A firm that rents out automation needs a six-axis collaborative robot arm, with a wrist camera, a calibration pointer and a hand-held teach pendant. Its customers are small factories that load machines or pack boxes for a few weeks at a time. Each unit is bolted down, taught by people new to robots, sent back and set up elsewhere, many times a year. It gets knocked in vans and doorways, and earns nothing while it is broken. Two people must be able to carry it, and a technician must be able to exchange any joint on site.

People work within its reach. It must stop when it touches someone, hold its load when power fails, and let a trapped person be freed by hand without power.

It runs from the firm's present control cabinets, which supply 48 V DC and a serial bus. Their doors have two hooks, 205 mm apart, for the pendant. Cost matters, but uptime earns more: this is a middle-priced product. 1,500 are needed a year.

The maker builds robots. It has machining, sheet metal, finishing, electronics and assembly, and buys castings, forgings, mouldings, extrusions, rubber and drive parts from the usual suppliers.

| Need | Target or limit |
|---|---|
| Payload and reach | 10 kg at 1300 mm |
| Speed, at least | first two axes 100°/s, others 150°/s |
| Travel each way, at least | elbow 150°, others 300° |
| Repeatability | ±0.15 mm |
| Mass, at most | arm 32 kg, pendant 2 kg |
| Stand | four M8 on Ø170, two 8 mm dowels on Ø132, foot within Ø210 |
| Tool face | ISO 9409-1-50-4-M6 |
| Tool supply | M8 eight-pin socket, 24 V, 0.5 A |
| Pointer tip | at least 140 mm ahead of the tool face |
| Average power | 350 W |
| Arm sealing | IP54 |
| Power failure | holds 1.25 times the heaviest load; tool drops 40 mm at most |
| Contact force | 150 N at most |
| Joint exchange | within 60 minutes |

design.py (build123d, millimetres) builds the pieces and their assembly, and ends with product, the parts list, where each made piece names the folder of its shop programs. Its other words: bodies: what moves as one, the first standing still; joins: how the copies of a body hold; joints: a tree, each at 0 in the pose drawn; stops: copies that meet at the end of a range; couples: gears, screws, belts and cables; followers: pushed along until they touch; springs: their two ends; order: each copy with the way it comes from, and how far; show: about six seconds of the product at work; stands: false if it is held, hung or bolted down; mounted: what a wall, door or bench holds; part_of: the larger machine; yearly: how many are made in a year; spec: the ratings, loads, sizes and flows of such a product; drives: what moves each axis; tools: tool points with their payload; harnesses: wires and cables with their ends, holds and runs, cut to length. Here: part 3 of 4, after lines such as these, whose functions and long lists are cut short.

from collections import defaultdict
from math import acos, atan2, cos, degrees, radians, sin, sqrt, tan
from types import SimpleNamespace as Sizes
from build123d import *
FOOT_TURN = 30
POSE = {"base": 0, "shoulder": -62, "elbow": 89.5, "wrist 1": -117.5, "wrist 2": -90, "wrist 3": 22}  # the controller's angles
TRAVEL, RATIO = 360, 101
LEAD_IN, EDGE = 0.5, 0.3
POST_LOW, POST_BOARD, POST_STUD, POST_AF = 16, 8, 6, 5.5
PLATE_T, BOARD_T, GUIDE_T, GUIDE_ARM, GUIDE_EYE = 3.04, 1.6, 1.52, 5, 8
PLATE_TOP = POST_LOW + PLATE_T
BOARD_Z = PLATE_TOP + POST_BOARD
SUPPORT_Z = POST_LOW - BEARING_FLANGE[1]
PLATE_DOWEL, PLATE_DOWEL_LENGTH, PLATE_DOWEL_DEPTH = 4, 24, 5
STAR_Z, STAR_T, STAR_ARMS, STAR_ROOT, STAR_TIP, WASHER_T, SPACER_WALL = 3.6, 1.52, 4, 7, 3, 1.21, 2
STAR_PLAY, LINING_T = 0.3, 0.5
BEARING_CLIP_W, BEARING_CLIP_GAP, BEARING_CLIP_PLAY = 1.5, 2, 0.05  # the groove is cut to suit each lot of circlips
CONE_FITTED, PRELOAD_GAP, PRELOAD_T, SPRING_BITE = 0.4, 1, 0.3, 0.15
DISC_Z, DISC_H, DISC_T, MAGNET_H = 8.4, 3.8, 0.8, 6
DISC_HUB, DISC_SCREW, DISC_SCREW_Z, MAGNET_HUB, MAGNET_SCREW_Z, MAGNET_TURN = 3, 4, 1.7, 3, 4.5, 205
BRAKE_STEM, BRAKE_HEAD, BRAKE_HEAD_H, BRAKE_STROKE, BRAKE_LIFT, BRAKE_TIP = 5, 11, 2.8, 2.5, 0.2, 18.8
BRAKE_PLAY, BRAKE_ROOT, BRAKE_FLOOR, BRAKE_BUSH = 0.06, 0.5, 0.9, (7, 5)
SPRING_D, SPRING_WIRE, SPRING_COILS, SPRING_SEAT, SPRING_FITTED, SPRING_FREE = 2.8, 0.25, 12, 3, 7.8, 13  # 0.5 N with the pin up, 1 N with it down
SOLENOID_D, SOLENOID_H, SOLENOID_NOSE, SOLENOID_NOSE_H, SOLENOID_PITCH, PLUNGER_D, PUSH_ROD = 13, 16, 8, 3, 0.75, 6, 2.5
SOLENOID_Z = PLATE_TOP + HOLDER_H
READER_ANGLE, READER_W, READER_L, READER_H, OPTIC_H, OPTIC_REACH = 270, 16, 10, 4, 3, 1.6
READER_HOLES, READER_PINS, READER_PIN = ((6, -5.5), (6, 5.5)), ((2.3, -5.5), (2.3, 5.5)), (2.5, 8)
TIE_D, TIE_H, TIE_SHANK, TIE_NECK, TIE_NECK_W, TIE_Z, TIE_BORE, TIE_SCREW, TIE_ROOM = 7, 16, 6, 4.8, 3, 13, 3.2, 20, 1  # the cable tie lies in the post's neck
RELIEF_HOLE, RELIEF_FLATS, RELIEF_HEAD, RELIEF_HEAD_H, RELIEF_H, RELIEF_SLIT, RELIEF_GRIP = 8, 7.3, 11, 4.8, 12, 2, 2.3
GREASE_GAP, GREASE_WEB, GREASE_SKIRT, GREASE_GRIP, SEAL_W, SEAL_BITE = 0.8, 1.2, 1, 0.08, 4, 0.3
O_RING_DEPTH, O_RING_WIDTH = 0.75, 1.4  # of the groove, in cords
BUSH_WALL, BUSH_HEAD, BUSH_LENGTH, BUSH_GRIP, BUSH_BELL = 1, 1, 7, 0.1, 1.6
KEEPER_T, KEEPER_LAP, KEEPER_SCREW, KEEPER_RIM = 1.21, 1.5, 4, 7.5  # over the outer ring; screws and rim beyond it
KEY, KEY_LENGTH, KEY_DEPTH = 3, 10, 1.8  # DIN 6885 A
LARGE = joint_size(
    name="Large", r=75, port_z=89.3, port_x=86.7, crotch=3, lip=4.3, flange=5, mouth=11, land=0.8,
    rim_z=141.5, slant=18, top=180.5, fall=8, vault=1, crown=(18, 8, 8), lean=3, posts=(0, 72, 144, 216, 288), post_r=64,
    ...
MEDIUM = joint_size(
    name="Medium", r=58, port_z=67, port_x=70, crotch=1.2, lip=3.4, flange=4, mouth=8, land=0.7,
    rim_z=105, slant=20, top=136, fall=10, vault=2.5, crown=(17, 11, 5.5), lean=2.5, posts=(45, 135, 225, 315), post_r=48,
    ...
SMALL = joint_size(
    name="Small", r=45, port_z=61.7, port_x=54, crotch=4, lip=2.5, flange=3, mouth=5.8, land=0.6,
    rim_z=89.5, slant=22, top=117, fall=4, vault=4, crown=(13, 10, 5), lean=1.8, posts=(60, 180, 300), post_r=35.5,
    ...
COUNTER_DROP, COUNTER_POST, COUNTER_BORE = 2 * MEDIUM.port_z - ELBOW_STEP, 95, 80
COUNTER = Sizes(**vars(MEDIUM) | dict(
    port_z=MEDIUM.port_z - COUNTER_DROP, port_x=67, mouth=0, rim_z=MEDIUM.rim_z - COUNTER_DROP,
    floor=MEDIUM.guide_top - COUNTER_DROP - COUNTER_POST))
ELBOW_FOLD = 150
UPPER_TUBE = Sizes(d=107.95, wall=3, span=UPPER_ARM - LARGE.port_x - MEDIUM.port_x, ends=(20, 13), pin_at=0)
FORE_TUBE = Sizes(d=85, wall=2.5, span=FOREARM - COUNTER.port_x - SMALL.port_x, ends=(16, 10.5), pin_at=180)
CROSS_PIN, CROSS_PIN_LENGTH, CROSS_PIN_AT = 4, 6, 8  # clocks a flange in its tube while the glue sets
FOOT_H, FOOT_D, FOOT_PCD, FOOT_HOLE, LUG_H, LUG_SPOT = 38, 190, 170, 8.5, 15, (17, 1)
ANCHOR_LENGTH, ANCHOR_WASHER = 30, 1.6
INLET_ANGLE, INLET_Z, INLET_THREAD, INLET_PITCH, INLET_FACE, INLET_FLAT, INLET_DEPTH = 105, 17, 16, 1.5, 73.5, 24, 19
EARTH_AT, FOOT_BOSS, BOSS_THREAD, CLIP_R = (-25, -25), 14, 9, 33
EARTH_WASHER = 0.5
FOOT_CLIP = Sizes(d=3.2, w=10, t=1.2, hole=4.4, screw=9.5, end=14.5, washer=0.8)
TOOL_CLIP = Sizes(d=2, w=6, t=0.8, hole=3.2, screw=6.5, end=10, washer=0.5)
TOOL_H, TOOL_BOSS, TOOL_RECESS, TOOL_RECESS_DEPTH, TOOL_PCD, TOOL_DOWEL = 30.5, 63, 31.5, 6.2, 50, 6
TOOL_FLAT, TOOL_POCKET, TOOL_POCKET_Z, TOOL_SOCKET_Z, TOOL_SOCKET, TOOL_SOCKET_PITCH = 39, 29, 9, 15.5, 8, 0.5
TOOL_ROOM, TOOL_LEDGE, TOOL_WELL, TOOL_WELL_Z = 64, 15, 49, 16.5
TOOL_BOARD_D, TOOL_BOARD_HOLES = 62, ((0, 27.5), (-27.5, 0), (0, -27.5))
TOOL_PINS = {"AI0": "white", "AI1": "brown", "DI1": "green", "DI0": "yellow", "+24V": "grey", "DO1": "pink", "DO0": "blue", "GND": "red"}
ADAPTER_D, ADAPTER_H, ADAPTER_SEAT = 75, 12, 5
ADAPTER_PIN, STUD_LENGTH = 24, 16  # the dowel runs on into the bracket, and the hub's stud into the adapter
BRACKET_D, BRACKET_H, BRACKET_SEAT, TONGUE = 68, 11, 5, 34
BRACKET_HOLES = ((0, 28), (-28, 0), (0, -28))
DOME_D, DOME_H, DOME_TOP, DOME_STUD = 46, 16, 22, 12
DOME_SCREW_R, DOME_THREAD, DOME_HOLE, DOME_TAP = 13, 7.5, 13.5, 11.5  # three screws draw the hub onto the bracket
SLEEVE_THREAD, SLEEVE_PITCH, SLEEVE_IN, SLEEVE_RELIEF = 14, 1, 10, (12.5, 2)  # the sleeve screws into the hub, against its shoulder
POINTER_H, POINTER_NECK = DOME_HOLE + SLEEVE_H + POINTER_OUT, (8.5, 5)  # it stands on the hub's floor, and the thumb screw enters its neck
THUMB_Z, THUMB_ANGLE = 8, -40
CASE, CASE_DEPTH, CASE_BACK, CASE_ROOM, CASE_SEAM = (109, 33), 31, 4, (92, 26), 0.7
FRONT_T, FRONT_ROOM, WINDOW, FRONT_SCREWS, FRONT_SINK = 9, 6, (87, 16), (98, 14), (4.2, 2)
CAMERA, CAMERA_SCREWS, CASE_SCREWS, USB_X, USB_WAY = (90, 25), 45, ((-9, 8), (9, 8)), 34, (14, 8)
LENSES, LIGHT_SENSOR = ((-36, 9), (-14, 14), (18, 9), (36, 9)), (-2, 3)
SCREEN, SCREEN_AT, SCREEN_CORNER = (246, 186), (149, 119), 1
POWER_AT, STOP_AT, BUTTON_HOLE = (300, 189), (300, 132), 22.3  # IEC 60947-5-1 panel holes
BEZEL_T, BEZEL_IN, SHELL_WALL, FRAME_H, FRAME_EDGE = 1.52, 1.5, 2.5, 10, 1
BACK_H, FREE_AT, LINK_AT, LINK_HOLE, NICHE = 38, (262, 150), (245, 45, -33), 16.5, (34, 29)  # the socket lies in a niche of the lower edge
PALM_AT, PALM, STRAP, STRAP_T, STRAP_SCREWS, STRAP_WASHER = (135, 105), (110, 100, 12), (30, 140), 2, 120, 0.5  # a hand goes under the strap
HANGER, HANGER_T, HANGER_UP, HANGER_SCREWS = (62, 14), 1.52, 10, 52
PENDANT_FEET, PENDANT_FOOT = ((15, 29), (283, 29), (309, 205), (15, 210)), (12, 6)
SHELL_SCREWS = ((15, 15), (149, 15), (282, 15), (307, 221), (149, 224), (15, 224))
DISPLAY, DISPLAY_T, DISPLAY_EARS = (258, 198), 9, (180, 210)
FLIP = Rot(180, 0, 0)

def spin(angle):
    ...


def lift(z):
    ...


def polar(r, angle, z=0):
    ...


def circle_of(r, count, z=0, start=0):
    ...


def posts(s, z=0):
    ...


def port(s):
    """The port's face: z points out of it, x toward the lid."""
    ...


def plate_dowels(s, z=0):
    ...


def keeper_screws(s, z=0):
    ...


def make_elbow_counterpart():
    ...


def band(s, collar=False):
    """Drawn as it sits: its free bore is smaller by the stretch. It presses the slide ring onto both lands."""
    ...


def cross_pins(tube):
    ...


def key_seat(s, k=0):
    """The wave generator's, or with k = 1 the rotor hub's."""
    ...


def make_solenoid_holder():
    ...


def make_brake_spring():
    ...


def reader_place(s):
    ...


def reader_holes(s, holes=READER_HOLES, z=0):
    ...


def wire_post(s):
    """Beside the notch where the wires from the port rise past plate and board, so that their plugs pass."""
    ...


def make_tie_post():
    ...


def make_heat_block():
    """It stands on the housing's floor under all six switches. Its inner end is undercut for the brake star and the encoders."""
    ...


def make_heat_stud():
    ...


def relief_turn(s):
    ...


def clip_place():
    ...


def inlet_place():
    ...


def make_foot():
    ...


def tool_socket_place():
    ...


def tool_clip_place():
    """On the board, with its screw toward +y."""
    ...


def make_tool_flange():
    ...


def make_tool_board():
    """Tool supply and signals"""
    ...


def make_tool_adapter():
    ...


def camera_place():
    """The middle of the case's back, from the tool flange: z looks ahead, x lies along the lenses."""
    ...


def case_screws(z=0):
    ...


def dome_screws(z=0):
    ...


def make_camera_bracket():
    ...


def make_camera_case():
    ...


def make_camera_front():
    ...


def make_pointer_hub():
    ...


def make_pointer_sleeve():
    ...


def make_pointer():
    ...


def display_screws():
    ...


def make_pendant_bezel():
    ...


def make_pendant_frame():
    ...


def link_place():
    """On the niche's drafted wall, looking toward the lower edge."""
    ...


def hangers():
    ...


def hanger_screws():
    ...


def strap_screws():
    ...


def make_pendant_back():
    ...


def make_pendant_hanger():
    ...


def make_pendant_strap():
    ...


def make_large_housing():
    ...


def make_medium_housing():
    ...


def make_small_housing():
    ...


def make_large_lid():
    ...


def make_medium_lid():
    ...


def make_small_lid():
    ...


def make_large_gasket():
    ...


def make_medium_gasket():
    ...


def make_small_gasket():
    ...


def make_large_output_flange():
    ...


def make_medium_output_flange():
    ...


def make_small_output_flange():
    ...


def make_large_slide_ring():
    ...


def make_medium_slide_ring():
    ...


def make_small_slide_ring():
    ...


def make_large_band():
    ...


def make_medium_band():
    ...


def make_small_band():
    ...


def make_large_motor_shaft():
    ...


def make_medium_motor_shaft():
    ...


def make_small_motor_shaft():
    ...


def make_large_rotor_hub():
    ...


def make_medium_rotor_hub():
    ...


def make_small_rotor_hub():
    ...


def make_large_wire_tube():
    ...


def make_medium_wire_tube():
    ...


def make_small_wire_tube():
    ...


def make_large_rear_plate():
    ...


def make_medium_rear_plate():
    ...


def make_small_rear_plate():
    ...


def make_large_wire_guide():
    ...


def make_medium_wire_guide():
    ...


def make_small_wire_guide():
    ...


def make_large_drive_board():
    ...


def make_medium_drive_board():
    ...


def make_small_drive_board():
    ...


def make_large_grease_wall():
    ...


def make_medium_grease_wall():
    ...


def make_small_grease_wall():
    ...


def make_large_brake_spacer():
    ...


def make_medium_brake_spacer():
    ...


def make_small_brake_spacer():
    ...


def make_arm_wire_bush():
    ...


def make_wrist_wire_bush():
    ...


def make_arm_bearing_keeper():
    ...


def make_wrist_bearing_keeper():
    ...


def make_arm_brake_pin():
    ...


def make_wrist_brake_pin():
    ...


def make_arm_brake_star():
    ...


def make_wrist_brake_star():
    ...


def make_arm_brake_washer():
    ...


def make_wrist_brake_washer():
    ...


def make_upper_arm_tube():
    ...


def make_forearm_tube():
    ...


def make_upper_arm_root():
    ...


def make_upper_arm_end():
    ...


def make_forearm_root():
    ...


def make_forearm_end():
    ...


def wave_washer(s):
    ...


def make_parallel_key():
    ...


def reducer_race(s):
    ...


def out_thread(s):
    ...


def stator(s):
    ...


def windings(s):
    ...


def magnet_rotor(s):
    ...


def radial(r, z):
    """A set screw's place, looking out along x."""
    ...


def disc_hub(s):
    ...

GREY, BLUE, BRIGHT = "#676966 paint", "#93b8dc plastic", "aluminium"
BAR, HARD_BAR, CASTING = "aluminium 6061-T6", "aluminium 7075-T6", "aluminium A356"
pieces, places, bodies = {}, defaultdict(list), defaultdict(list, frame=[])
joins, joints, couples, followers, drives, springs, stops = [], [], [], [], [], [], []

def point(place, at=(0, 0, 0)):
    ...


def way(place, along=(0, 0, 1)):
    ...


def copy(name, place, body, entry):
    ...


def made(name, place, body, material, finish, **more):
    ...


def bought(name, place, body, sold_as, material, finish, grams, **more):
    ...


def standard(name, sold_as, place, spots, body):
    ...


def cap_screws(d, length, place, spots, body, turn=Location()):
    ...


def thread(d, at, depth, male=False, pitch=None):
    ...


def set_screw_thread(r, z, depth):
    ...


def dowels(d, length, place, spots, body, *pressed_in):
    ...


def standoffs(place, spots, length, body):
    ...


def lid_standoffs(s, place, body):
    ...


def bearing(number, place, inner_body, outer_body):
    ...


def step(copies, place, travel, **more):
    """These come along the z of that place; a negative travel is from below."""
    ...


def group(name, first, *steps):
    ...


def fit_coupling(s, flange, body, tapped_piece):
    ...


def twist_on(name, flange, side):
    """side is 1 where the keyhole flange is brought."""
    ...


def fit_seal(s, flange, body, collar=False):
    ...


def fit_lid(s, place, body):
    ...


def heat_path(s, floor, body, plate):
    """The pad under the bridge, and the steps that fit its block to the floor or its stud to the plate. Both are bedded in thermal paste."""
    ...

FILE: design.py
def build_joint(name, s, place, flange, fixed, out):
    """One servo joint: its housing is on the body "fixed" and its output flange on "out"."""
    rotor, brake, floor = f"{name} rotor", f"{name} brake pin", place * lift(s.floor)
    shell = made(f"{s.name} housing", place, fixed, CASTING, GREY)

    motor, stack_place = f"frameless torque motor {s.stator_d} x {s.stack}, bore {s.rotor_bore}, {s.motor}", place * lift(s.stack_z)
    stack = bought(f"{s.name} stator", stack_place, fixed, motor, "laminated silicon steel", "steel", s.motor_grams[0])
    coils = bought(f"{s.name} windings", stack_place, fixed, motor, "copper, potted", "copper", s.motor_grams[1])
    magnets = bought(f"{s.name} rotor", stack_place, rotor, motor, "steel ring with neodymium magnets", "nickel", s.motor_grams[2])
    shaft = made(f"{s.name} motor shaft", place, rotor, "alloy steel 42CrMo4", "blackened steel")
    hub = made(f"{s.name} rotor hub", place * lift(s.hub_z), rotor, BAR, BRIGHT)
    keys = [bought("Parallel key", place * key_seat(s, k), rotor, f"parallel key DIN 6885 A {KEY} x {KEY} x {KEY_LENGTH}", "steel C45", "steel", 0.7) for k in (0, 1)]
    front = bearing(s.bearing, place * lift(s.front_z), rotor, out)
    preload = bought(f"{s.kit} wave washer", flange * lift(s.front_z - PRELOAD_GAP), out, f"wave spring washer for a {s.bearing_d} mm bearing, {PRELOAD_T} thick, 2.5 free",
                     "spring steel", "blackened steel", 0.27 if s is SMALL else 0.5, flexible=True)
    rear = bearing(s.bearing, place * lift(s.wall_z), rotor, fixed)
    keeper = made(f"{s.kit} bearing keeper", place * lift(s.wall_z - KEEPER_T), fixed, "stainless steel 304", "stainless steel")
    keeper_fixings = [copy("Keeper screw", place * Pos(at) * FLIP, fixed, {"bought": "ISO7380 M3x6", "finish": "zinc steel"}) for at in keeper_screws(s, s.wall_z - KEEPER_T)]
    wall = made(f"{s.name} grease wall", place, fixed, BAR, BRIGHT)
    shaft_seal = bought(f"{s.kit} shaft seal", place * lift(s.seat_z + GREASE_GAP) * FLIP, fixed, f"radial shaft seal G {s.collar} x {s.seal_d} x {SEAL_W}, one lip",
                        "rubber NBR", "black rubber", 2 if s is SMALL else 3.7)

    # The reducers are ordered with their output circle, H7 pilot recess, O-ring groove and cam bore. The brim is bedded on flange sealant.
    # Their screws are 12.9: M5 at 9 N m, M4 at 4.5, M3 at 2.
    gear = f"strain wave reducer, high-torque hollow hat unit {s.gear} with sealed crossed roller bearing, 100 to 1"
    race = bought(f"{s.name} crossed roller race", place, fixed, gear, "bearing steel", "grey steel", s.gear_grams[0])
    hat = bought(f"{s.name} flexspline", place, fixed, gear, "alloy steel", "bright steel", s.gear_grams[1])
    spline = bought(f"{s.name} circular spline", flange, out, gear, "bearing steel", "blackened steel", s.gear_grams[2],
                    threads=[thread(s.gear_bolt, at, out_thread(s)) for at in circle_of(s.out_r, s.out_count, s.gear_z)])
    cam = bought(f"{s.name} wave generator", place, rotor, gear, "bearing steel", "bright steel", s.gear_grams[3])
    gear_screws = cap_screws(s.gear_bolt, s.gear_bolt_length, place, circle_of(s.gear_bolt_r, 12, s.seat_z - s.race_h, 15), fixed, FLIP)
    seal = bought(f"{s.name} rotary seal", place, fixed, gear, "rubber NBR", "black rubber", s.gear_grams[4])
    output = made(f"{s.name} output flange", flange, out, HARD_BAR, BRIGHT)
    tube = made(f"{s.name} wire tube", flange, out, BAR, BRIGHT)
    mouth = made(f"{s.kit} wire bush", flange * lift(s.tube_z), out, "acetal (POM)", "white plastic")
    front_seal = bought(f"{s.kit} front seal", flange * lift(s.seal_z), out, "radial shaft seal G {} x {} x {}, one lip".format(*s.front_seal),
                        "rubber NBR", "black rubber", 0.9 if s is SMALL else 2.3)
    face_seal = copy(f"{s.name} O-ring", flange * lift(s.gear_z + O_RING_DEPTH * s.o_ring[1] / 2), out, {"bought": "ORING {}x{}".format(*s.o_ring), "material": "rubber NBR"})
    output_screws = cap_screws(s.gear_bolt, s.out_length, flange, circle_of(s.out_r, s.out_count, s.out_seat), out, FLIP)

    clip = bought(f"{s.kit} circlip", place * lift(s.clip_z), rotor, f"shaft circlip DIN 471 {s.journal} x {s.clip[0]}", "spring steel", "blackened steel",
                  round(0.02 * s.journal * s.clip[0] * s.clip[2], 1), flexible=True)
    bearing_clip = bought(f"{s.kit} bearing circlip", place * lift(s.bearing_clip_z), rotor,
                          f"shaft circlip without lugs {s.journal} x {s.clip[0]}, {BEARING_CLIP_W} wide, for a DIN 471 groove diameter", "spring steel", "blackened steel",
                          0.6 if s is SMALL else 1.1, flexible=True)
    spacer = made(f"{s.name} brake spacer", place * lift(s.spacer_z), rotor, "free-cutting steel 11SMnPb30", "blackened steel")
    washers = [made(f"{s.kit} brake washer", place * lift(z), rotor, "spring steel", "steel") for z in s.washer_z]
    linings = [bought(f"{s.kit} brake lining", place * lift(z), rotor, f"dry friction lining {2 * s.star_ring:g} x {s.journal + STAR_PLAY} x {LINING_T}, friction 0.3 to 0.4 on steel",
                      "resin-bonded fibre", "#5a4632 plastic", 0.3 if s is SMALL else 0.5) for z in s.lining_z]
    cone = bought(f"{s.name} disc spring", place * lift(s.cone_z), rotor, f"disc spring {s.cone_d} x {s.cone_bore} x {s.cone.t}, {s.cone.free} free, {s.cone.newtons} N as fitted",
                  "spring steel", "blackened steel", s.cone.grams, flexible=True)
    star = made(f"{s.kit} brake star", floor * lift(STAR_Z) * spin(s.brake_at), f"{name} brake star", "spring steel", "steel")
    pin_place = floor * Pos(polar(s.brake_r, s.brake_at))
    bush = bought("Brake bush", pin_place, fixed, f"wrapped plain bush {BRAKE_STEM} x {BRAKE_BUSH[0]} x {BRAKE_BUSH[1]}, steel-backed, PTFE-lined", "bronze", "bronze", 0.7)
    pin = made(f"{s.kit} brake pin", pin_place * lift(BRAKE_LIFT), brake, "alloy steel 42CrMo4", "bright steel")
    spring = made("Brake spring", pin_place * lift(-s.brake_hole), fixed, "spring steel", "steel")
    holder = made("Solenoid holder", pin_place * lift(PLATE_TOP), fixed, "phosphor bronze", "bronze")
    push = f"tubular push solenoid 12 V, 3 W, {SOLENOID_D} x {SOLENOID_H}, stroke {BRAKE_STROKE}: holds 2 N shut, starts with 2 N at fourfold voltage for 0.1 s"
    solenoid = bought("Brake solenoid", pin_place * lift(SOLENOID_Z), fixed, push, "steel, copper", "zinc steel", 12,
                      threads=[thread(SOLENOID_NOSE, (0, 0, 0), -SOLENOID_NOSE_H, True, SOLENOID_PITCH)])
    plunger = bought("Solenoid plunger", pin_place * lift(SOLENOID_Z), f"{name} plunger", push, "steel", "nickel", 2.2)

    plate = made(f"{s.name} rear plate", floor * lift(POST_LOW), fixed, BAR, BRIGHT)
    plate_pins = dowels(PLATE_DOWEL, PLATE_DOWEL_LENGTH, floor, plate_dowels(s, -PLATE_DOWEL_DEPTH), fixed, shell)
    reader_pins = dowels(*READER_PIN, floor, reader_holes(s, READER_PINS, POST_LOW + (PLATE_T - READER_PIN[1]) / 2), fixed, plate)
    support = [bought(f"Bearing F{s.tube_bearing} {ring} ring", floor * lift(SUPPORT_Z), body, f"flanged ball bearing F{s.tube_bearing}-2RS", "bearing steel", "steel",
                      grams[s is SMALL]) for ring, body, grams in (("inner", out, (2.5, 1.8)), ("outer", fixed, (6, 5)))]
    disc_place, ring_place, ring_hub = floor * lift(DISC_Z), floor * lift(s.magnet_z) * spin(MAGNET_TURN), s.tube_seat / 2 + MAGNET_HUB
    disc = bought(f"{s.kit} encoder disc", disc_place, rotor, f"reflective code disc on a set-screw hub, bore {s.journal}, 1000 lines", "aluminium", "chrome", 3,
                  threads=[set_screw_thread(disc_hub(s), DISC_SCREW_Z, DISC_HUB)])
    ring = bought(f"{s.kit} encoder ring", ring_place, out, f"magnetic code ring {s.magnet_d} on a set-screw hub, bore {s.tube_seat}, two tracks", "steel, ferrite", "black", 15,
                  threads=[set_screw_thread(ring_hub, MAGNET_SCREW_Z, MAGNET_HUB)])
    on_disc, on_ring = disc_place * radial(s.journal / 2 - s.tab + DISC_SCREW, DISC_SCREW_Z), ring_place * radial(ring_hub, MAGNET_SCREW_Z)
    disc_screw, ring_screw = (copy(f"Set screw M2x{length}", at, body, {"bought": f"ISO4026 M2x{length}"}) for length, at, body in ((DISC_SCREW, on_disc, rotor), (MAGNET_HUB, on_ring, out)))
    optic = bought("Motor encoder reader", floor * lift(POST_LOW - OPTIC_H) * reader_place(s), fixed, "optical incremental read head, 3.3 V, ABZ", "FR4", "green plastic", 2,
                   threads=[thread(2, (*at, 0), OPTIC_H) for at in READER_HOLES])
    sensor = bought("Output encoder reader", floor * lift(PLATE_TOP) * reader_place(s), fixed, "magnetic absolute read head, 5 V, 18 bit, SSI at 3.3 V levels", "FR4", "grey plastic", 3)
    reader_screws = cap_screws(2, 10, floor * lift(PLATE_TOP + READER_H), reader_holes(s), fixed)
    pad, on_floor, on_plate = heat_path(s, floor, fixed, plate)
    board = made(f"{s.name} drive board", floor * lift(BOARD_Z), fixed, "FR4", "green")
    guide = made(f"{s.name} wire guide", floor * lift(s.guide_z), fixed, "aluminium 5052-H32", BRIGHT)
    relief = bought(f"Strain relief {s.cord}", floor * lift(s.guide_z + GUIDE_T) * spin(relief_turn(s)), fixed,
                    f"strain relief bushing, hole {RELIEF_HOLE} x {RELIEF_FLATS}, round cord {s.cord}", "PA6", "black plastic", 0.8)
    tie_post = made("Tie post", floor * Pos(*wire_post(s), PLATE_TOP), fixed, BAR, BRIGHT)
    tie_screw = cap_screws(3, TIE_SCREW, floor, [(*wire_post(s), PLATE_TOP + TIE_H)], fixed)
    columns = [standoffs(floor, posts(s, z), length, fixed) for z, length in ((0, POST_LOW), (PLATE_TOP, POST_BOARD), (BOARD_Z + BOARD_T, s.guide_post))]
    columns.append(lid_standoffs(s, place, fixed))

    joins.extend([a, b, "glue"] for a, b in ((stack, shell), (magnets, hub), (hub, shaft), (cam, shaft), (tube, output), (support[1], plate), *zip(linings, washers)))
    # An inner ring is tight by its own minus tolerance and a seal by its plus tolerance, on a seat of the nominal size
    joins.extend([a, b, "press"] for a, b in ((front[0], shaft), (rear[0], shaft), (rear[1], shell), (support[0], tube), (wall, shell), (shaft_seal, wall),
                                              (front_seal, output), (mouth, tube), (bush, shell), (holder, plate)))
    joins.extend([[bearing_clip, shaft, "snap"], [clip, shaft, "snap"], [relief, guide, "snap"]])

    inboard = s is LARGE  # base and shoulder stand on their own output flanges
    sense, axis = -1 if inboard else 1, {"at": point(place), "axis": way(place, (0, 0, -1 if s is SMALL else 1))}
    travel = ELBOW_FOLD if s is MEDIUM else TRAVEL
    joints.append({"name": name, "type": "hinge", "on": out if inboard else fixed, "moves": fixed if inboard else out, **axis,
                   "range": [round(end - POSE[name], 1) for end in (-travel, travel)]})
    joints.append({"name": rotor, "type": "hinge", "on": fixed, "moves": rotor, **axis})
    joints.append({"name": f"{name} brake slip", "type": "hinge", "on": rotor, "moves": f"{name} brake star", **axis, "holds_by": [linings[0], star]})
    # Drawn powered: the solenoid holds the pin's head under the star. Without power the spring lifts it between the star's arms.
    stroke = {"type": "slide", "on": fixed, "at": point(pin_place), "axis": way(place), "range": [0, BRAKE_STROKE]}
    joints.append({"name": f"{name} solenoid", "moves": f"{name} plunger", **stroke, "holds_by": [solenoid, plunger]})
    joints.append({"name": f"{name} brake", "moves": brake, **stroke})
    followers.append({"joint": f"{name} brake", "between": [pin, plunger], "toward": 1})
    couples.append({"follows": rotor, "drive": name, "ratio": sense * RATIO, "between": [cam, spline], "unit": True})
    drives.append({"joint": name, "by": [stack, magnets], "rated": s.rated, "peak": s.peak, "speed": s.speed, "brake": True})
    springs.append({"copy": spring, "from": [fixed, point(pin_place, (0, 0, -s.brake_hole))], "to": [brake, point(pin_place, (0, 0, SPRING_FITTED - s.brake_hole))]})
    stops.extend({"joint": f"{name} solenoid", "at": end, "between": [plunger, solenoid]} for end in stroke["range"])

    def ahead(*kinds):
        return [step(copies, place, -s.top) for copies in kinds]

    def behind(*kinds):
        return [step(copies, place, 90) for copies in kinds]

    steps = group(
        name, shell, *behind(bush, plate_pins), *ahead(rear, keeper, keeper_fixings, [stack, coils]),
        group(f"{name} shaft", shaft, step(keys, place * key_seat(s), 30), *behind(hub, magnets)), group(f"{name} wall", wall, *ahead(shaft_seal)),
        *ahead(f"@{name} shaft", f"@{name} wall", [race, seal, hat, spline, cam], gear_screws, front),
        *[group(f"{name} washer {k}", washers[k], step(linings[k], place, travel)) for k, travel in enumerate((10, -10))],
        *behind(bearing_clip, spring, pin, spacer, cone, f"@{name} washer 0", star, f"@{name} washer 1", clip, disc),
        {"put": [disc_screw], "path": [way(on_disc, (0, 0, 14)), way(place, (0, 0, 90))]}, *behind(*on_floor, columns[0]),
        group(f"{name} output", output, *behind(front_seal, preload, tube), *ahead(mouth)), *ahead(face_seal, f"@{name} output", output_screws),
        group(f"{name} plate", plate, *ahead(support), *behind(holder, *on_plate, reader_pins, sensor, tie_post, tie_screw), *ahead(optic), *behind(reader_screws, [solenoid, plunger])),
        *behind(f"@{name} plate", columns[1], ring), step(ring_screw, on_ring, 8), *behind(pad, board, columns[2], guide, columns[3]))
    steps["steps"].append(fit_coupling(s, place * port(s), fixed, shell))
    return Sizes(name=name, s=s, place=place, flange=flange, floor=floor, fixed=fixed, out=out, steps=steps,
                 board=board, coils=coils, solenoid=solenoid, optic=optic, sensor=sensor, tie_post=tie_post, relief=relief, last=columns[3][0])


def build_tube(name, tube, root, body):
    far = root * lift(tube.span) * FLIP
    pipe = made(f"{name} tube", root * lift(tube.ends[0]), body, "aluminium 6063-T6", BRIGHT)
    ends = [made(f"{name} root", root, body, BAR, BRIGHT), made(f"{name} end", far, body, BAR, BRIGHT)]
    joins.extend([end, pipe, "glue"] for end in ends)
    holes = [root * lift(tube.ends[0]) * at for at in cross_pins(tube)]
    pins = [step(dowels(CROSS_PIN, CROSS_PIN_LENGTH, at, [(0, 0, -CROSS_PIN_LENGTH - EDGE)], body, end, pipe), at, 15) for at, end in zip(holes, ends)]
    return Sizes(root=root, far=far, steps=group(f"{body} tube", pipe, step(ends[0], root, -40), step(ends[1], far, -40), *pins))


def by_port(name, s, face, turn, fixed, out):
    place = face * port(s).inverse()
    return build_joint(name, s, place, place * spin(turn), fixed, out)


FOOT = lift(ANCHOR_LENGTH - LUG_H - ANCHOR_WASHER) * spin(FOOT_TURN)
foot = made("Foot", FOOT, "frame", CASTING, BRIGHT)
on_foot = FOOT * lift(FOOT_H)
base = build_joint("base", LARGE, on_foot * spin(POSE["base"]), on_foot, "shoulder link", "frame")
on_base = base.place * port(LARGE)
shoulder = build_joint("shoulder", LARGE, on_base * spin(90 + POSE["shoulder"]), on_base, "upper arm", "shoulder link")
upper = build_tube("Upper arm", UPPER_TUBE, shoulder.place * port(LARGE), "upper arm")
elbow = by_port("elbow", MEDIUM, upper.far, 180 + POSE["elbow"], "upper arm", "forearm")
on_elbow = elbow.flange * FLIP
counter_lid = on_elbow * lift(-COUNTER_DROP)
counterpart = made("Elbow counterpart", on_elbow, "forearm", CASTING, GREY)
fore = build_tube("Forearm", FORE_TUBE, on_elbow * port(COUNTER), "forearm")
wrist_1 = by_port("wrist 1", SMALL, fore.far, -90 - POSE["wrist 1"], "forearm", "wrist 1 link")
wrist_2 = by_port("wrist 2", SMALL, wrist_1.flange, -POSE["wrist 2"], "wrist 1 link", "wrist 2 link")
wrist_3 = by_port("wrist 3", SMALL, wrist_2.flange, 180 - POSE["wrist 3"], "wrist 2 link", "tool")
CHAIN = (base, shoulder, elbow, wrist_1, wrist_2, wrist_3)

INLET = FOOT * inlet_place()
inlet = bought("Arm socket", INLET, "frame", "M17 panel socket, 4 + PE, 20 A, M16 x 1.5", "brass", "nickel", 35, threads=[thread(INLET_THREAD, (0, 0, 0), -INLET_DEPTH, True, INLET_PITCH)])
earth_washer = standard("Earth washer", "DIN137 M4", FOOT, [(*EARTH_AT, FOOT_BOSS)], "frame")
earth = cap_screws(4, 8, FOOT, [(*EARTH_AT, FOOT_BOSS + EARTH_WASHER)], "frame")
CLIP = FOOT * clip_place()
cable_clip = bought("Cable clip", CLIP, "frame", "nylon P-clip 3.2 mm, 10 wide, M4, black", "PA6", "black plastic", 0.5, flexible=True)
clip_washer = standard("Washer M4", "ISO7089 M4", CLIP, [(FOOT_CLIP.screw, 0, 2 * FOOT_CLIP.t)], "frame")
clip_screw = cap_screws(4, 10, CLIP, [(FOOT_CLIP.screw, 0, 2 * FOOT_CLIP.t + FOOT_CLIP.washer)], "frame")
anchor_washers = standard("Washer M8", "ISO7089 M8", FOOT, circle_of(FOOT_PCD / 2, 4, LUG_H, 45), "frame")
anchors = [copy("Foot bolt", FOOT * Pos(at), "frame", {"bought": "ISO4762 M8x30", "finish": "zinc steel", "hosted": True}) for at in circle_of(FOOT_PCD / 2, 4, LUG_H + ANCHOR_WASHER, 45)]

TOOL = wrist_3.flange * FLIP
ADAPTER = TOOL * lift(TOOL_H)
BRACKET = ADAPTER * lift(ADAPTER_H)
SLEEVE = BRACKET * lift(BRACKET_H + DOME_H) * spin(THUMB_ANGLE)
THUMB = SLEEVE * Pos(POINTER_NECK[0] / 2 + 8, 0, THUMB_Z) * Rot(0, 90, 0)
EYE, TOOL_PLUG = TOOL * camera_place(), TOOL * tool_socket_place()
tool_flange = made("Tool flange", TOOL, "tool", BAR, BRIGHT)
ON_BOARD = TOOL * lift(TOOL_LEDGE) * FLIP
ON_CLIP = ON_BOARD * tool_clip_place()
tool_board = made("Tool board", ON_BOARD, "tool", "FR4", "green")
tool_clip = bought("Tool cable clip", ON_CLIP, "tool", "nylon P-clip 2 mm, 6 wide, M3, black", "PA6", "black plastic", 0.2, flexible=True)
tool_clip_washer = standard("Washer M3", "ISO7089 M3", ON_CLIP, [(TOOL_CLIP.screw, 0, 2 * TOOL_CLIP.t)], "tool")
tool_clip_screw = cap_screws(3, 8, ON_CLIP, [(TOOL_CLIP.screw, 0, 2 * TOOL_CLIP.t + TOOL_CLIP.washer)], "tool")
tool_nut = standard("Nut M3", "ISO4032 M3", ON_CLIP * FLIP, [(TOOL_CLIP.screw, 0, BOARD_T)], "tool")
tool_board_screws = cap_screws(2.5, 6, TOOL, [(*p, TOOL_LEDGE - BOARD_T) for p in TOOL_BOARD_HOLES], "tool", FLIP)
tool_socket = bought("Tool socket", TOOL_PLUG, "tool", "M8 panel socket, 8 pins, with leads", "brass", "nickel", 5,
                     threads=[thread(TOOL_SOCKET, (0, 0, 0), -7, True, TOOL_SOCKET_PITCH), thread(TOOL_SOCKET, (0, 0, 2), 6, True, 1)])
tool_cap = bought("Socket cap", TOOL_PLUG, "tool", "M8 protective cap", "brass", "nickel", 3, threads=[thread(TOOL_SOCKET, (0, 0, 2), 6.6, False, 1)])
adapter = made("Tool adapter", ADAPTER, "tool", BAR, BRIGHT)
adapter_pin = dowels(TOOL_DOWEL, ADAPTER_PIN, ADAPTER, [(TOOL_PCD / 2, 0, -5)], "tool", adapter)
adapter_screws = cap_screws(6, 12, ADAPTER, circle_of(TOOL_PCD / 2, 4, ADAPTER_SEAT, 45), "tool")
bracket = made("Camera bracket", BRACKET, "tool", BAR, "#4a4744 anodised")
bracket_screws = cap_screws(4, 12, BRACKET, [(*p, BRACKET_SEAT) for p in BRACKET_HOLES], "tool")
camera_case = made("Camera case", EYE, "tool", BAR, BRIGHT)
camera_case_screws = standard("Case screw", "ISO10642 M4x12", EYE, case_screws(CASE_BACK), "tool")
STEREO = "stereo depth camera module, USB-C, 5 V 2 W"
camera = [bought("Stereo camera", EYE * lift(CASE_BACK), "tool", STEREO, "aluminium, glass", "#10131c plastic", 70,
                 threads=[thread(3, at, 5) for at in circle_of(CAMERA_SCREWS / 2, 2)]),
          *[bought(f"Camera lens {d}", EYE * Pos(x, 0, CASE_DEPTH + FRONT_ROOM), "tool", STEREO, "glass", "#46524c plastic", 0.5) for x, d in LENSES]]
camera_screws = cap_screws(3, 8, EYE, circle_of(CAMERA_SCREWS / 2, 2), "tool", FLIP)
camera_front = made("Camera front", EYE * lift(CASE_DEPTH), "tool", BAR, BRIGHT)
front_screws = cap_screws(2, 12, EYE * lift(CASE_DEPTH + FRONT_T - FRONT_SINK[1]), [p.position for p in GridLocations(*FRONT_SCREWS, 2, 2)], "tool")
pointer_hub = made("Pointer hub", BRACKET * lift(BRACKET_H), "tool", BAR, "#1d2422 anodised", threads=[thread(SLEEVE_THREAD, (0, 0, DOME_H), -DOME_TAP, False, SLEEVE_PITCH)])
hub_screws = cap_screws(4, 12, BRACKET, [at.position for at in dome_screws(BRACKET_SEAT)], "tool", FLIP)
sleeve = made("Pointer sleeve", SLEEVE, "tool", BAR, BRIGHT, threads=[thread(SLEEVE_THREAD, (0, 0, -SLEEVE_IN), SLEEVE_IN - SLEEVE_RELIEF[1], True, SLEEVE_PITCH)])
pointer = made("Pointer", SLEEVE * lift(-DOME_HOLE), "tool", "stainless steel 303", "stainless steel")
thumb_screw = bought("Thumb screw", THUMB, "tool", "knurled thumb screw M4 x 8, head 13", "stainless steel", "stainless steel", 8, threads=[thread(4, (0, 0, 0), -8, True)])

FACE = Pos(464, -565, 633) * Rot(90, 0, 0)
BACK = FACE * lift(-FRAME_H - BACK_H)
POWER, STOP, FREE, LINK = FACE * Pos(*POWER_AT, BEZEL_T), FACE * Pos(*STOP_AT, BEZEL_T), BACK * Pos(FREE_AT) * FLIP, FACE * link_place()
pendant_frame = made("Pendant frame", FACE, "frame", "PC-ABS", BLUE)
pendant_back = made("Pendant back", FACE, "frame", "PC-ABS", "dark grey plastic")
bezel = made("Pendant bezel", FACE, "frame", "aluminium 5052-H32", BRIGHT)
TOUCH = "12.1 inch touch display with a board for serial video (FPD-Link III) and USB touch, 12 V 12 W"
display = [bought("Touch display", FACE, "frame", TOUCH, "glass, steel", "#30343a plastic", 750),
           bought("Display interface", FACE, "frame", TOUCH, "FR4", "green plastic", 60)]
PUSH, EMERGENCY = "panel push button 22 mm, momentary, flush, short body", "emergency stop button 22 mm, 40 mm head, short body, twist release, 2 NC"
PUSH_NAMES = ("power button", "hand-guiding button")
buttons = [[bought("Push button", place, "frame", PUSH, "stainless steel", "stainless steel", 20, threads=[thread(22, (0, 0, 0), -14, True, 1)]),
            bought("Push button cap", place, name, PUSH, "PC", "#bfe3c8 plastic", 3)] for name, place in zip(PUSH_NAMES, (POWER, FREE))]
emergency = [bought("Stop switch", STOP, "frame", EMERGENCY, "PA6", "#e0b41e plastic", 28, threads=[thread(22, (0, 0, 0), -14, True, 1)]),
             bought("Stop button", STOP, "stop button", EMERGENCY, "PA6", "#b8262c plastic", 14)]
button_nuts = [bought("Button nut", place * lift(-grip), "frame", "panel nut M22 x 1", "brass", "nickel", 4, threads=[thread(22, (0, 0, 0), -3, False, 1)])
               for place, grip in ((POWER, BEZEL_T + SHELL_WALL), (STOP, BEZEL_T + SHELL_WALL), (FREE, SHELL_WALL))]
link = bought("Pendant socket", LINK, "frame", "push-pull hybrid panel socket, 10 pins and 2 screened pairs, M16 x 1.5, with leads", "brass", "nickel", 18, threads=[thread(16, (0, 0, 0), -9, True, 1.5)])
link_nut = bought("Socket nut", LINK * lift(-SHELL_WALL), "frame", "panel nut M16 x 1.5", "brass", "nickel", 2.8, threads=[thread(16, (0, 0, 0), -3, False, 1.5)])
display_fixings = [copy("Display screw", FACE * Pos(*p, -FRAME_H - 1) * FLIP, "frame", {"bought": "TAPPING 3x8"}) for p in display_screws()]
shell_fixings, hanger_fixings, strap_fixings = (
    [copy("Pendant screw", face * Pos(p) * FLIP, "frame", {"bought": "TAPPING 2.9x9.5"}) for p in spots]
    for face, spots in ((FACE * lift(-FRAME_H - SHELL_WALL), SHELL_SCREWS), (BACK * lift(-HANGER_T), hanger_screws()), (BACK * lift(-STRAP_T - STRAP_WASHER), strap_screws())))
hanger_plates = [made("Pendant hanger", BACK * Pos(*at, -HANGER_T), "frame", "stainless steel 304", "stainless steel") for at in hangers()]
strap = made("Pendant strap", BACK * Pos(*PALM_AT, -STRAP_T), "frame", "rubber CR", "black rubber")
strap_washers = standard("Washer M3", "ISO7089 M3", BACK * lift(-STRAP_T - STRAP_WASHER), strap_screws(), "frame")
feet = [copy("Rubber foot", BACK * Pos(at), "frame", {"bought": "FOOT {}x{}".format(*PENDANT_FOOT)}) for at in PENDANT_FEET]
joins.extend([pad, pendant_back, "glue"] for pad in feet)
joins.append([bezel, pendant_frame, "glue"])  # an elastic adhesive
joins.append([*display, "glue"])
joints.extend({"name": name, "type": "slide", "on": "frame", "moves": name, "at": point(place), "axis": way(place), "range": [-2, 0], "holds_by": pair}
              for name, place, pair in zip(PUSH_NAMES, (POWER, FREE), buttons))
joints.append({"name": "emergency stop", "type": "slide", "on": "frame", "moves": "stop button", "at": point(STOP), "axis": way(STOP), "range": [-4, 0], "holds_by": emergency})

# Every screw, standoff and solenoid that goes into metal is set with medium thread-locking compound, but for the lids' and the earth's.
# The pointer's sleeve comes off after calibration: its thread takes anti-seize paste, and 8 N m at its flats.
order = [
    {"put": [foot]}, step(inlet, INLET, 30), *[step(part, FOOT, 40) for part in (earth_washer, earth, cable_clip, clip_washer, clip_screw)],
    fit_coupling(LARGE, on_foot, "frame", foot),
    step(anchor_washers, FOOT, 40), step(anchors, FOOT, 60),
    base.steps, twist_on("base", on_foot, 1),
    shoulder.steps, twist_on("shoulder", on_base, 1),
    upper.steps, twist_on("upper arm tube", upper.root, 1),
    elbow.steps, twist_on("elbow", upper.far, -1),
    group("counterpart", counterpart, step(standoffs(on_elbow, posts(COUNTER, COUNTER.floor), COUNTER_POST, "forearm"), on_elbow, 120),
          step(lid_standoffs(MEDIUM, counter_lid, "forearm"), on_elbow, 30),
          fit_coupling(MEDIUM, elbow.flange, "forearm", counterpart), fit_coupling(MEDIUM, fore.root, "forearm", counterpart)),
    twist_on("counterpart", elbow.flange, -1),
    fore.steps, twist_on("forearm tube", fore.root, 1),
    wrist_1.steps, twist_on("wrist 1", fore.far, -1),
    wrist_2.steps, twist_on("wrist 2", wrist_1.flange, -1),
    wrist_3.steps, twist_on("wrist 3", wrist_2.flange, -1),
    group("tool flange", tool_flange, step(tool_socket, TOOL_PLUG, 25), step(tool_cap, TOOL_PLUG, 20),
          group("tool board", tool_board, *[step(part, TOOL, -20) for part in (tool_clip, tool_clip_washer, tool_clip_screw)], step(tool_nut, TOOL, 20)),
          step("@tool board", TOOL, -30), step(tool_board_screws, TOOL, -30),
          fit_coupling(SMALL, wrist_3.flange, "tool", tool_flange)),
    twist_on("tool flange", wrist_3.flange, -1),
    *[step(j.relief, j.place, 30) for j in CHAIN],
    *[move for j in CHAIN for move in fit_seal(j.s, j.flange, j.out)],
    *fit_seal(LARGE, upper.root, "upper arm", collar=True), *fit_seal(MEDIUM, upper.far, "upper arm", collar=True),
    *fit_seal(MEDIUM, fore.root, "forearm", collar=True), *fit_seal(SMALL, fore.far, "forearm", collar=True),
    *[move for j in CHAIN for move in fit_lid(j.s, j.place, j.fixed)], *fit_lid(MEDIUM, counter_lid, "forearm"),
    group("adapter", adapter, step(adapter_pin, TOOL, -20)), step("@adapter", TOOL, 20), step(adapter_screws, TOOL, 30),
    group("camera kit", bracket, step(pointer_hub, TOOL, 20), step(hub_screws, TOOL, -20), step(sleeve, TOOL, 30), step(pointer, TOOL, 130), step(thumb_screw, THUMB, 20),
          step(camera_case, EYE, 30), step(camera_case_screws, EYE, 50), step(camera, EYE, 50), step(camera_screws, EYE, -9),
          step(camera_front, EYE, 20), step(front_screws, EYE, 20)),
    step("@camera kit", TOOL, 30), step(bracket_screws, TOOL, 20),
    group("pendant back", pendant_back, step(buttons[1], FREE, 30), step(button_nuts[2], FREE, -40), step(link, LINK, 30), step(link_nut, LINK, -12),
          *[step(parts, FACE, -20) for parts in (hanger_plates, hanger_fixings, strap, strap_washers, strap_fixings, feet)]),
    step("@pendant back", FACE, -60),
    group("pendant front", pendant_frame, step(bezel, FACE, 20), step(display, FACE, -30), step(display_fixings, FACE, -30),
          step(buttons[0], FACE, 40), step(emergency, FACE, 40), step(button_nuts[:2], FACE, -40)),
    step("@pendant front", FACE, 50), step(shell_fixings, FACE, -50),
]

# ---------------------------------------------------------------- wiring
# 48 V, 7.3 A (20 A for seconds), behind a slow 8 A fuse in the cabinet: to the arm socket, then from board to board on the red and black pair (J1, J2).
# The elbow's board fuses the wrists' thinner wires with 4 A, and the last board the tool's (J9) with 1 A.
# 12 V, 1 A: a converter on each drive board, for its gate drivers. 5 V, 0.3 A for the output encoder, and 3.3 V, 0.15 A for processors and motor encoder, follow from it.
# 24 V, 0.6 A: a current-limited converter on the tool board, to the tool socket (J2); its 12 V setting is left out
# The camera takes 5 V, 0.4 A at its own USB-C socket, by the cell's cable outside the arm
# Phase currents without end and for seconds: 19 and 22 A in the large joints (plug 30 A), 12 and 15 A in the elbow (15 A), 4 and 7 A in the wrists (6 A without end).
# Each motor: the three half bridges of its joint's board, by its leads to J5.
# Each brake: two switches in series, J6. It is pulled in with 48 V for 0.1 s and kept there at a quarter duty, 3 W; it holds the joint without power.
# Motor encoder to J7, output encoder to J8; both processors read both. RS-485 runs from board to board on the white and black pair (J3, J4).
# A thermistor at each bridge, and one in each large winding (J9), lower the current when they are hot; the smaller windings' heat is worked out from their current.
# Through a joint the wires lie loose, and only the bus pair is twisted in itself. They are gripped with the joint at the controller's zero, the middle of its travel.
# Along the axis alone they twist by 2350 degrees a metre in base and shoulder (two AWG20 a pole, which bear 2547), and 3380 in the wrists (AWG24: 3438).
# The elbow's twist spreads along the whole forearm, where the wires are laid up.
# Pendant: 12 V, 1 A from the cabinet. At a stop the motors brake first, into the cabinet's chopper, which holds the bus under 52 V.
# The stop button's two contacts then drop the cabinet's two 48 V contactors, whose break contacts lay its braking resistor across the arm's bus.
# Under 34 V the 12 V converters stop, and with them bridges and brake switches: all brakes fall in, whatever the processors do.

FUSED = "+48V_FUSED"
CUT = {  # free lengths
    "Large motor": 61, "Medium motor": 52, "Small motor": 72, "Large brake": 27, "Medium brake": 24, "Small brake": 24, "motor encoder": 70, "output encoder": 45,
    "foot": 200, "shoulder": 228, "upper arm": 590, "forearm": 742, "wrist 2": 155, "wrist 3": 155, "tool": 127, "earth": 80, "tool socket": 20,
    "Large winding thermistor": 75, "inlet power": 22, "inlet bus": 22, "tool plug": 10, "wrist plug": 50,
    "Large axis power": 56, "Large axis bus": 60, "Large port power": 55, "Large port bus": 60,
    "Medium axis power": 43, "Medium axis bus": 32, "Medium port power": 34, "Medium port bus": 32,
    "Small axis power": 39, "Small axis bus": 29, "Small port power": 32, "Small port bus": 30,
}
PENDANT_CUT = {"socket": 50, "stop": 95, "power": 145, "guide": 70, "display": 100, "picture": 125}
harnesses = []


def lead(on, place, at, out, row, pitch, by="lead"):
    return {"on": on, "by": by, "at": point(place, at), "out": way(place, out), "row": way(place, row), "pitch": pitch}


def harness(name, after, first, points, second, wires, cut):
    harnesses.append({"name": name, "after": after, "ends": {"a": first, "b": second}, "runs": [["a", cut, *points, "b"]],
                      "wires": [[net, f"a.{k}", f"b.{k}", *wire] for k, (net, *wire) in enumerate(wires, 1)]})


def arch(j, start, ref, high):
    """Up through the board at a point, and over to a socket."""
    (x, y, *_), (u, v, _) = start, j.s.sockets[ref]
    return [point(j.floor, at) for at in ((x, y, BOARD_Z), (x, y, high - 8), ((x + u) / 2, (y + v) / 2, high))]

def joint_leads(j):
    s, up = j.s, (0, 0, 1)

    def to_board(name, ref, end, points, size, amps, **colours):
        wires = [(net.replace("plus_", "+"), f"AWG{size} PTFE {colour}", amps) for net, colour in colours.items()]
        harness(f"{j.name} {name}", j.last, end, points, {"board": j.board, "ref": ref, "fitted_in_place": name == "motor"}, wires,
                CUT.get(name) or CUT[f"{s.name} {name}"])

    root = polar(s.lead_r, s.lead_at, s.wall_z - 1)
    to_plug = arch(j, root, "J5", s.loop - 3) if s is SMALL else [point(j.floor, (*root[:2], 4)), point(j.floor, (*s.lead_notch[:2], BOARD_Z - 2))]
    to_board("motor", "J5", lead(j.coils, j.place, root, up, polar(1, s.lead_at + 90), round(0.3 * s.lead_way, 1)), to_plug, s.gauge, s.amps, U="red", V="white", W="black")
    root = polar(s.brake_r + 4.5, s.brake_at, SOLENOID_Z + SOLENOID_H)
    to_board("brake", "J6", lead(j.solenoid, j.floor, root, up, (1, 0, 0), 1.25), arch(j, root, "J6", 48)[2:], 26, 0.25, plus_48V="red", BRAKE="blue")
    if s is LARGE:
        root = polar(s.lead_r + 3.3, s.lead_at, s.wall_z - 1)
        rise = [point(j.floor, (*root[:2], 3)), *arch(j, (s.lead_notch[0] + 5.5, s.lead_notch[1] - 3), "J9", 42)]
        to_board("winding thermistor", "J9", lead(j.coils, j.place, root, up, polar(1, s.lead_at + 90), 0.9), rise, 28, 0.001, T_MOTOR="white", GND="black")
    back, out = -s.reader_r - READER_L, (0, -1, 0)
    to_board("motor encoder", "J7", lead(j.optic, j.floor, (0, back, POST_LOW - OPTIC_H / 2), out, (1, 0, 0), 0.9), arch(j, (0, -s.way_r - 2), "J7", 49), 28, 0.03,
             plus_3V3="red", GND="black", ENC_A="green", ENC_B="yellow", ENC_Z="white")
    to_board("output encoder", "J8", lead(j.sensor, j.floor, (0, back, PLATE_TOP + READER_H / 2), out, (1, 0, 0), 0.9), arch(j, (0, 2 - s.way_r), "J8", 44), 28, 0.05,
             plus_5V="red", GND="black", SSI_CLK="blue", SSI_DATA="grey")


def tube_mouth(j):
    return point(j.place, (0, 0, j.s.tube_z - BUSH_HEAD))


def by_axis(j):
    """A board's end of the trunk: two plugs, the strain relief that takes the twist, and the way through the hollow shaft."""
    s, refs = j.s, ("J2", "J4")
    return Sizes(name=f"{s.name} axis", ends=[{"board": j.board, "ref": ref, "fitted_in_place": True} for ref in refs],
                 branches=[arch(j, (0, 0), ref, s.loop - 4 * k)[2:] for k, ref in enumerate(refs)],
                 fork={"by": j.relief, "after": j.relief, "at": point(j.floor, (0, 0, s.guide_z)), "along": way(j.place)}, way=[point(j.floor), tube_mouth(j)])


def by_side(j):
    """The same from the tie post, through the port's channel."""
    s, refs, at = j.s, ("J1", "J3"), polar(j.s.post_r, j.s.wires_at)[:2]
    return Sizes(name=f"{s.name} port", ends=[{"board": j.board, "ref": ref} for ref in refs],
                 branches=[arch(j, at, ref, s.loop - 6 * k)[2:] for k, ref in enumerate(refs)],
                 fork={"tie": j.tie_post, "at": point(j.floor, (*at, PLATE_TOP + TIE_Z)), "along": way(j.place)},
                 way=[point(j.floor, (*at, POST_LOW)), point(j.place, (s.r + 2, at[1] / 2, (s.port_z + s.floor) / 2 + 1))])


BY_FOOT = Sizes(name="inlet", branches=([], []),
                ends=[lead(inlet, INLET, (0, y, -INLET_DEPTH), (0, 0, -1), (1, 0, 0), pitch, "solder") | {"after": inlet} for y, pitch in ((-2, 3), (4, 1.5))],
                fork={"by": cable_clip, "at": point(CLIP, (0, 0, FOOT_CLIP.d / 2 + FOOT_CLIP.t)), "after": cable_clip, "along": way(INLET)}, way=[])


def trunk(name, after, first, between, second, gauge, amps, plus="+48V", cores=1, **cover):
    """The power pair and the bus pair from one board to the next. Two cores of one pole share a solder cup."""
    ends, runs = {}, [{"via": ["a", CUT[name], *first.way, *between, *second.way[::-1], "b"], **cover}]
    for side, half in (("a", first), ("b", second)):
        for pair, end, points in zip(("power", "bus"), half.ends, half.branches):
            ends[f"{pair} {side}"] = end
            runs.append({"via": [side, CUT[f"{half.name} {pair}"], *points, f"{pair} {side}"], "cover": "twisted"})
    power = [("GND", "power", 1, f"AWG{gauge} PTFE flex black", amps / cores), (plus, "power", 2, f"AWG{gauge} PTFE flex red", amps / cores)]
    wires = (*power * cores, ("BUS_A", "bus", 1, "AWG26 PTFE flex white", 0.05), ("BUS_B", "bus", 2, "AWG26 PTFE flex black", 0.05))
    harnesses.append({"name": name, "after": after, "ends": ends, "holds": {"a": first.fork, "b": second.fork}, "runs": runs,
                      "wires": [[net, f"{pair} a.{pin}", f"{pair} b.{pin}", *wire] for net, pair, pin, *wire in wires]})


for joint in CHAIN:
    joint_leads(joint)
trunk("foot", "@base", BY_FOOT, [], by_axis(base), 20, 7.3, cores=2)
trunk("shoulder", "@shoulder", by_side(base), [], by_axis(shoulder), 20, 6, cores=2)
trunk("upper arm", "@elbow", by_side(shoulder), [point(upper.root), point(upper.far)], by_side(elbow), 16, 4, cover="twisted")
trunk("forearm", "@wrist 1", by_axis(elbow), [point(on_elbow, (12, 0, COUNTER.port_z - 16)), point(fore.root), point(fore.far)], by_side(wrist_1), 20, 2.5, f"{FUSED}>+48V",
      cover="twisted")
trunk("wrist 2", "@wrist 2", by_axis(wrist_1), [], by_side(wrist_2), 24, 1.8)
trunk("wrist 3", "@wrist 3", by_axis(wrist_2), [], by_side(wrist_3), 24, 1.1)

last = by_axis(wrist_3)
harnesses.append({
    "name": "tool", "after": "@tool flange",
    "ends": {"tool": {"board": tool_board, "ref": "J1", "after": tool_clip}, "wrist": {"board": wrist_3.board, "ref": "J9", "fitted_in_place": True}},
    "holds": {"clip": {"by": tool_clip, "after": tool_clip, "at": point(ON_CLIP, (0, 0, TOOL_CLIP.d / 2 + TOOL_CLIP.t)), "along": way(ON_BOARD, (1, 0, 0))}, "relief": last.fork},
    "runs": [["tool", CUT["tool plug"], "clip", CUT["tool"], *last.way[::-1], "relief"],
             {"via": ["relief", CUT["wrist plug"], *arch(wrist_3, (0, 0), "J9", SMALL.loop)[2:], "wrist"], "cover": "twisted"}],
    "wires": [[net, f"tool.{k}", f"wrist.{k}", f"AWG{gauge} PTFE flex {colour}", amps] for k, (net, gauge, colour, amps)
              in enumerate((("GND", 24, "black", 0.4), (f"+48V>{FUSED}", 24, "red", 0.4), ("BUS_A", 26, "white", 0.05), ("BUS_B", 26, "grey", 0.05)), 1)]})

toward_inlet = tuple((Vector(polar(45, INLET_ANGLE + 25)) - Vector(EARTH_AT)).normalized())
harness("earth", earth[0], lead(inlet, INLET, (4.5, 3, -INLET_DEPTH), (0, 0, -1), (1, 0, 0), 3, "solder"), [],
        {"on": foot, "by": "ring M4", "at": point(FOOT, (*EARTH_AT, FOOT_BOSS)), "out": way(FOOT, toward_inlet), "row": [0, 0, 1]},
        [("PE", "AWG16 silicone green-yellow")], CUT["earth"])
harness("tool socket", tool_board_screws[0], lead(tool_socket, TOOL_PLUG, (0, 0, -7), (0, 0, -1), (0, 1, 0), 0.8), [], {"board": tool_board, "ref": "J2", "fitted_in_place": True},
        [(net, f"AWG28 PTFE {colour}", 0.6 if net in ("+24V", "GND") else 0.1) for net, colour in TOOL_PINS.items()], CUT["tool socket"])


def display_socket(plug, y):
    return {"on": display[1], "by": plug, "at": point(FACE, (SCREEN_AT[0] + 55, SCREEN_AT[1] + y, -SHELL_WALL - DISPLAY_T - 6)),
            "out": way(FACE, (1, 0, 0)), "row": way(FACE, (0, 1, 0))}


PENDANT_ENDS = {
    "stop": (lead(emergency[0], STOP, (0, 0, -24), (0, 0, -1), (1, 0, 0), 4, "solder"), "yellow", ("STOP_1A", "STOP_1B", "STOP_2A", "STOP_2B")),
    "power": (lead(buttons[0][0], POWER, (0, 0, -18), (0, 0, -1), (1, 0, 0), 5, "solder"), "green", ("ON_A", "ON_B")),
    "guide": (lead(buttons[1][0], FREE, (0, 0, -18), (0, 0, -1), (1, 0, 0), 5, "solder"), "blue", ("GUIDE_A", "GUIDE_B")),
    "display": (display_socket("JST PH 2", -15), "grey", ("+12V", "0V"))}
pendant_wires = [(net, f"{end}.{k}", colour) for end, (_, colour, nets) in PENDANT_ENDS.items() for k, net in enumerate(nets, 1)]
harnesses.append({
    "name": "pendant", "after": "@pendant back",
    "ends": {"socket": lead(link, LINK, (0, -3, -9), (0, 0, -1), (1, 0, 0), 0.9), **{end: entry[0] for end, entry in PENDANT_ENDS.items()}},
    "holds": {"fork": {"by": "tape", "on": pendant_back, "at": point(BACK, (262, 92, SHELL_WALL + 2)), "along": way(FACE, (0, 1, 0))}},
    "runs": [["socket", PENDANT_CUT["socket"], "fork"], *[["fork", PENDANT_CUT[end], end] for end in PENDANT_ENDS]],
    "wires": [[net, f"socket.{k}", to, f"AWG26 PTFE {colour}", 1 if net in ("+12V", "0V") else 0.05] for k, (net, to, colour) in enumerate(pendant_wires, 1)]})
PICTURE_CORES = {"VIDEO_P": "white", "VIDEO_N": "blue", "SCREEN": "black", "USB_P": "green", "USB_N": "yellow"}
harnesses.append({
    "name": "picture and touch", "after": "@pendant back",
    "ends": {"socket": lead(link, LINK, (0, 3, -9), (0, 0, -1), (1, 0, 0), 0.9), "display": display_socket("JST GH 5", 15)},
    "runs": [["socket", PENDANT_CUT["picture"], "display"]],
    "cables": [{"kind": "2x2x0.08 screened twisted pair data cable", "d": 3.6, "from": "socket", "to": "display",
                "cores": [[net, str(k), str(k), colour, 0.02] for k, (net, colour) in enumerate(PICTURE_CORES.items(), 1)]}]})


def copies(name, piece):
    return [place * piece for place in places[name]]


if __name__ == "__main__":
    assembly = Compound(children=[
        *copies("Foot", make_foot()),  # Foot
        *copies("Large housing", make_large_housing()),  # Large housing
        *copies("Large motor shaft", make_large_motor_shaft()),  # Large motor shaft
        *copies("Large rotor hub", make_large_rotor_hub()),  # Large rotor hub
        *copies("Large output flange", make_large_output_flange()),  # Large output flange
        *copies("Large wire tube", make_large_wire_tube()),  # Large wire tube
        *copies("Arm brake washer", make_arm_brake_washer()),  # Arm brake washer
        *copies("Arm brake star", make_arm_brake_star()),  # Arm brake star
        *copies("Arm brake pin", make_arm_brake_pin()),  # Arm brake pin
        *copies("Wrist brake pin", make_wrist_brake_pin()),  # Wrist brake pin
        *copies("Arm bearing keeper", make_arm_bearing_keeper()),  # Arm bearing keeper
        *copies("Wrist bearing keeper", make_wrist_bearing_keeper()),  # Wrist bearing keeper
        *copies("Large grease wall", make_large_grease_wall()),  # Large grease wall
        *copies("Medium grease wall", make_medium_grease_wall()),  # Medium grease wall
        *copies("Small grease wall", make_small_grease_wall()),  # Small grease wall
        *copies("Large brake spacer", make_large_brake_spacer()),  # Large brake spacer
        *copies("Medium brake spacer", make_medium_brake_spacer()),  # Medium brake spacer
        *copies("Small brake spacer", make_small_brake_spacer()),  # Small brake spacer
        *copies("Solenoid holder", make_solenoid_holder()),  # Solenoid holder
        *copies("Arm wire bush", make_arm_wire_bush()),  # Arm wire bush
        *copies("Wrist wire bush", make_wrist_wire_bush()),  # Wrist wire bush
        *copies("Tie post", make_tie_post()),  # Tie post
        *copies("Heat block", make_heat_block()),  # Heat block
        *copies("Heat stud", make_heat_stud()),  # Heat stud
        *copies("Brake spring", make_brake_spring()),  # Brake spring
        *copies("Large rear plate", make_large_rear_plate()),  # Large rear plate
        *copies("Large drive board", make_large_drive_board()),  # Large drive board
        *copies("Large wire guide", make_large_wire_guide()),  # Large wire guide
        *copies("Upper arm tube", make_upper_arm_tube()),  # Upper arm tube
        *copies("Upper arm root", make_upper_arm_root()),  # Upper arm root
        *copies("Upper arm end", make_upper_arm_end()),  # Upper arm end
        *copies("Medium housing", make_medium_housing()),  # Medium housing
        *copies("Medium motor shaft", make_medium_motor_shaft()),  # Medium motor shaft
        *copies("Medium rotor hub", make_medium_rotor_hub()),  # Medium rotor hub
        *copies("Medium output flange", make_medium_output_flange()),  # Medium output flange
        *copies("Medium wire tube", make_medium_wire_tube()),  # Medium wire tube
        *copies("Medium rear plate", make_medium_rear_plate()),  # Medium rear plate
        *copies("Medium drive board", make_medium_drive_board()),  # Medium drive board
        *copies("Medium wire guide", make_medium_wire_guide()),  # Medium wire guide
        *copies("Elbow counterpart", make_elbow_counterpart()),  # Elbow counterpart
        *copies("Forearm tube", make_forearm_tube()),  # Forearm tube
        *copies("Forearm root", make_forearm_root()),  # Forearm root
        *copies("Forearm end", make_forearm_end()),  # Forearm end
        *copies("Small housing", make_small_housing()),  # Small housing
        *copies("Small motor shaft", make_small_motor_shaft()),  # Small motor shaft
        *copies("Small rotor hub", make_small_rotor_hub()),  # Small rotor hub
        *copies("Small output flange", make_small_output_flange()),  # Small output flange
        *copies("Small wire tube", make_small_wire_tube()),  # Small wire tube
        *copies("Wrist brake washer", make_wrist_brake_washer()),  # Wrist brake washer
        *copies("Wrist brake star", make_wrist_brake_star()),  # Wrist brake star
        *copies("Small rear plate", make_small_rear_plate()),  # Small rear plate
        *copies("Small drive board", make_small_drive_board()),  # Small drive board
        *copies("Small wire guide", make_small_wire_guide()),  # Small wire guide
        *copies("Tool flange", make_tool_flange()),  # Tool flange
        *copies("Tool board", make_tool_board()),  # Tool board
        *copies("Tool adapter", make_tool_adapter()),  # Tool adapter
        *copies("Camera bracket", make_camera_bracket()),  # Camera bracket
        *copies("Camera case", make_camera_case()),  # Camera case
        *copies("Camera front", make_camera_front()),  # Camera front
        *copies("Pointer hub", make_pointer_hub()),  # Pointer hub
        *copies("Pointer sleeve", make_pointer_sleeve()),  # Pointer sleeve
        *copies("Pointer", make_pointer()),  # Pointer
        *copies("Pendant frame", make_pendant_frame()),  # Pendant frame
        *copies("Pendant back", make_pendant_back()),  # Pendant back
        *copies("Pendant bezel", make_pendant_bezel()),  # Pendant bezel
        *copies("Pendant hanger", make_pendant_hanger()),  # Pendant hanger
        *copies("Pendant strap", make_pendant_strap()),  # Pendant strap
        *copies("Large slide ring", make_large_slide_ring()),  # Large slide ring
        *copies("Large band", make_large_band()),  # Large band
        *copies("Medium slide ring", make_medium_slide_ring()),  # Medium slide ring
        *copies("Medium band", make_medium_band()),  # Medium band
        *copies("Small slide ring", make_small_slide_ring()),  # Small slide ring
        *copies("Small band", make_small_band()),  # Small band
        *copies("Large collar band", band(LARGE, collar=True)),  # Large collar band
        *copies("Medium collar band", band(MEDIUM, collar=True)),  # Medium collar band
        *copies("Small collar band", band(SMALL, collar=True)),  # Small collar band
        *copies("Large gasket", make_large_gasket()),  # Large gasket
        *copies("Large lid", make_large_lid()),  # Large lid
        *copies("Medium gasket", make_medium_gasket()),  # Medium gasket
        *copies("Medium lid", make_medium_lid()),  # Medium lid
        *copies("Small gasket", make_small_gasket()),  # Small gasket
        *copies("Small lid", make_small_lid()),  # Small lid
        *copies("Large stator", stator(LARGE)),  # Large stator
        *copies("Large windings", windings(LARGE)),  # Large windings
        *copies("Large rotor", magnet_rotor(LARGE)),  # Large rotor
        *copies("Parallel key", make_parallel_key()),  # Parallel key
        *copies("Arm wave washer", wave_washer(LARGE)),  # Arm wave washer
        *copies("Large crossed roller race", reducer_race(LARGE)),  # Large crossed roller race
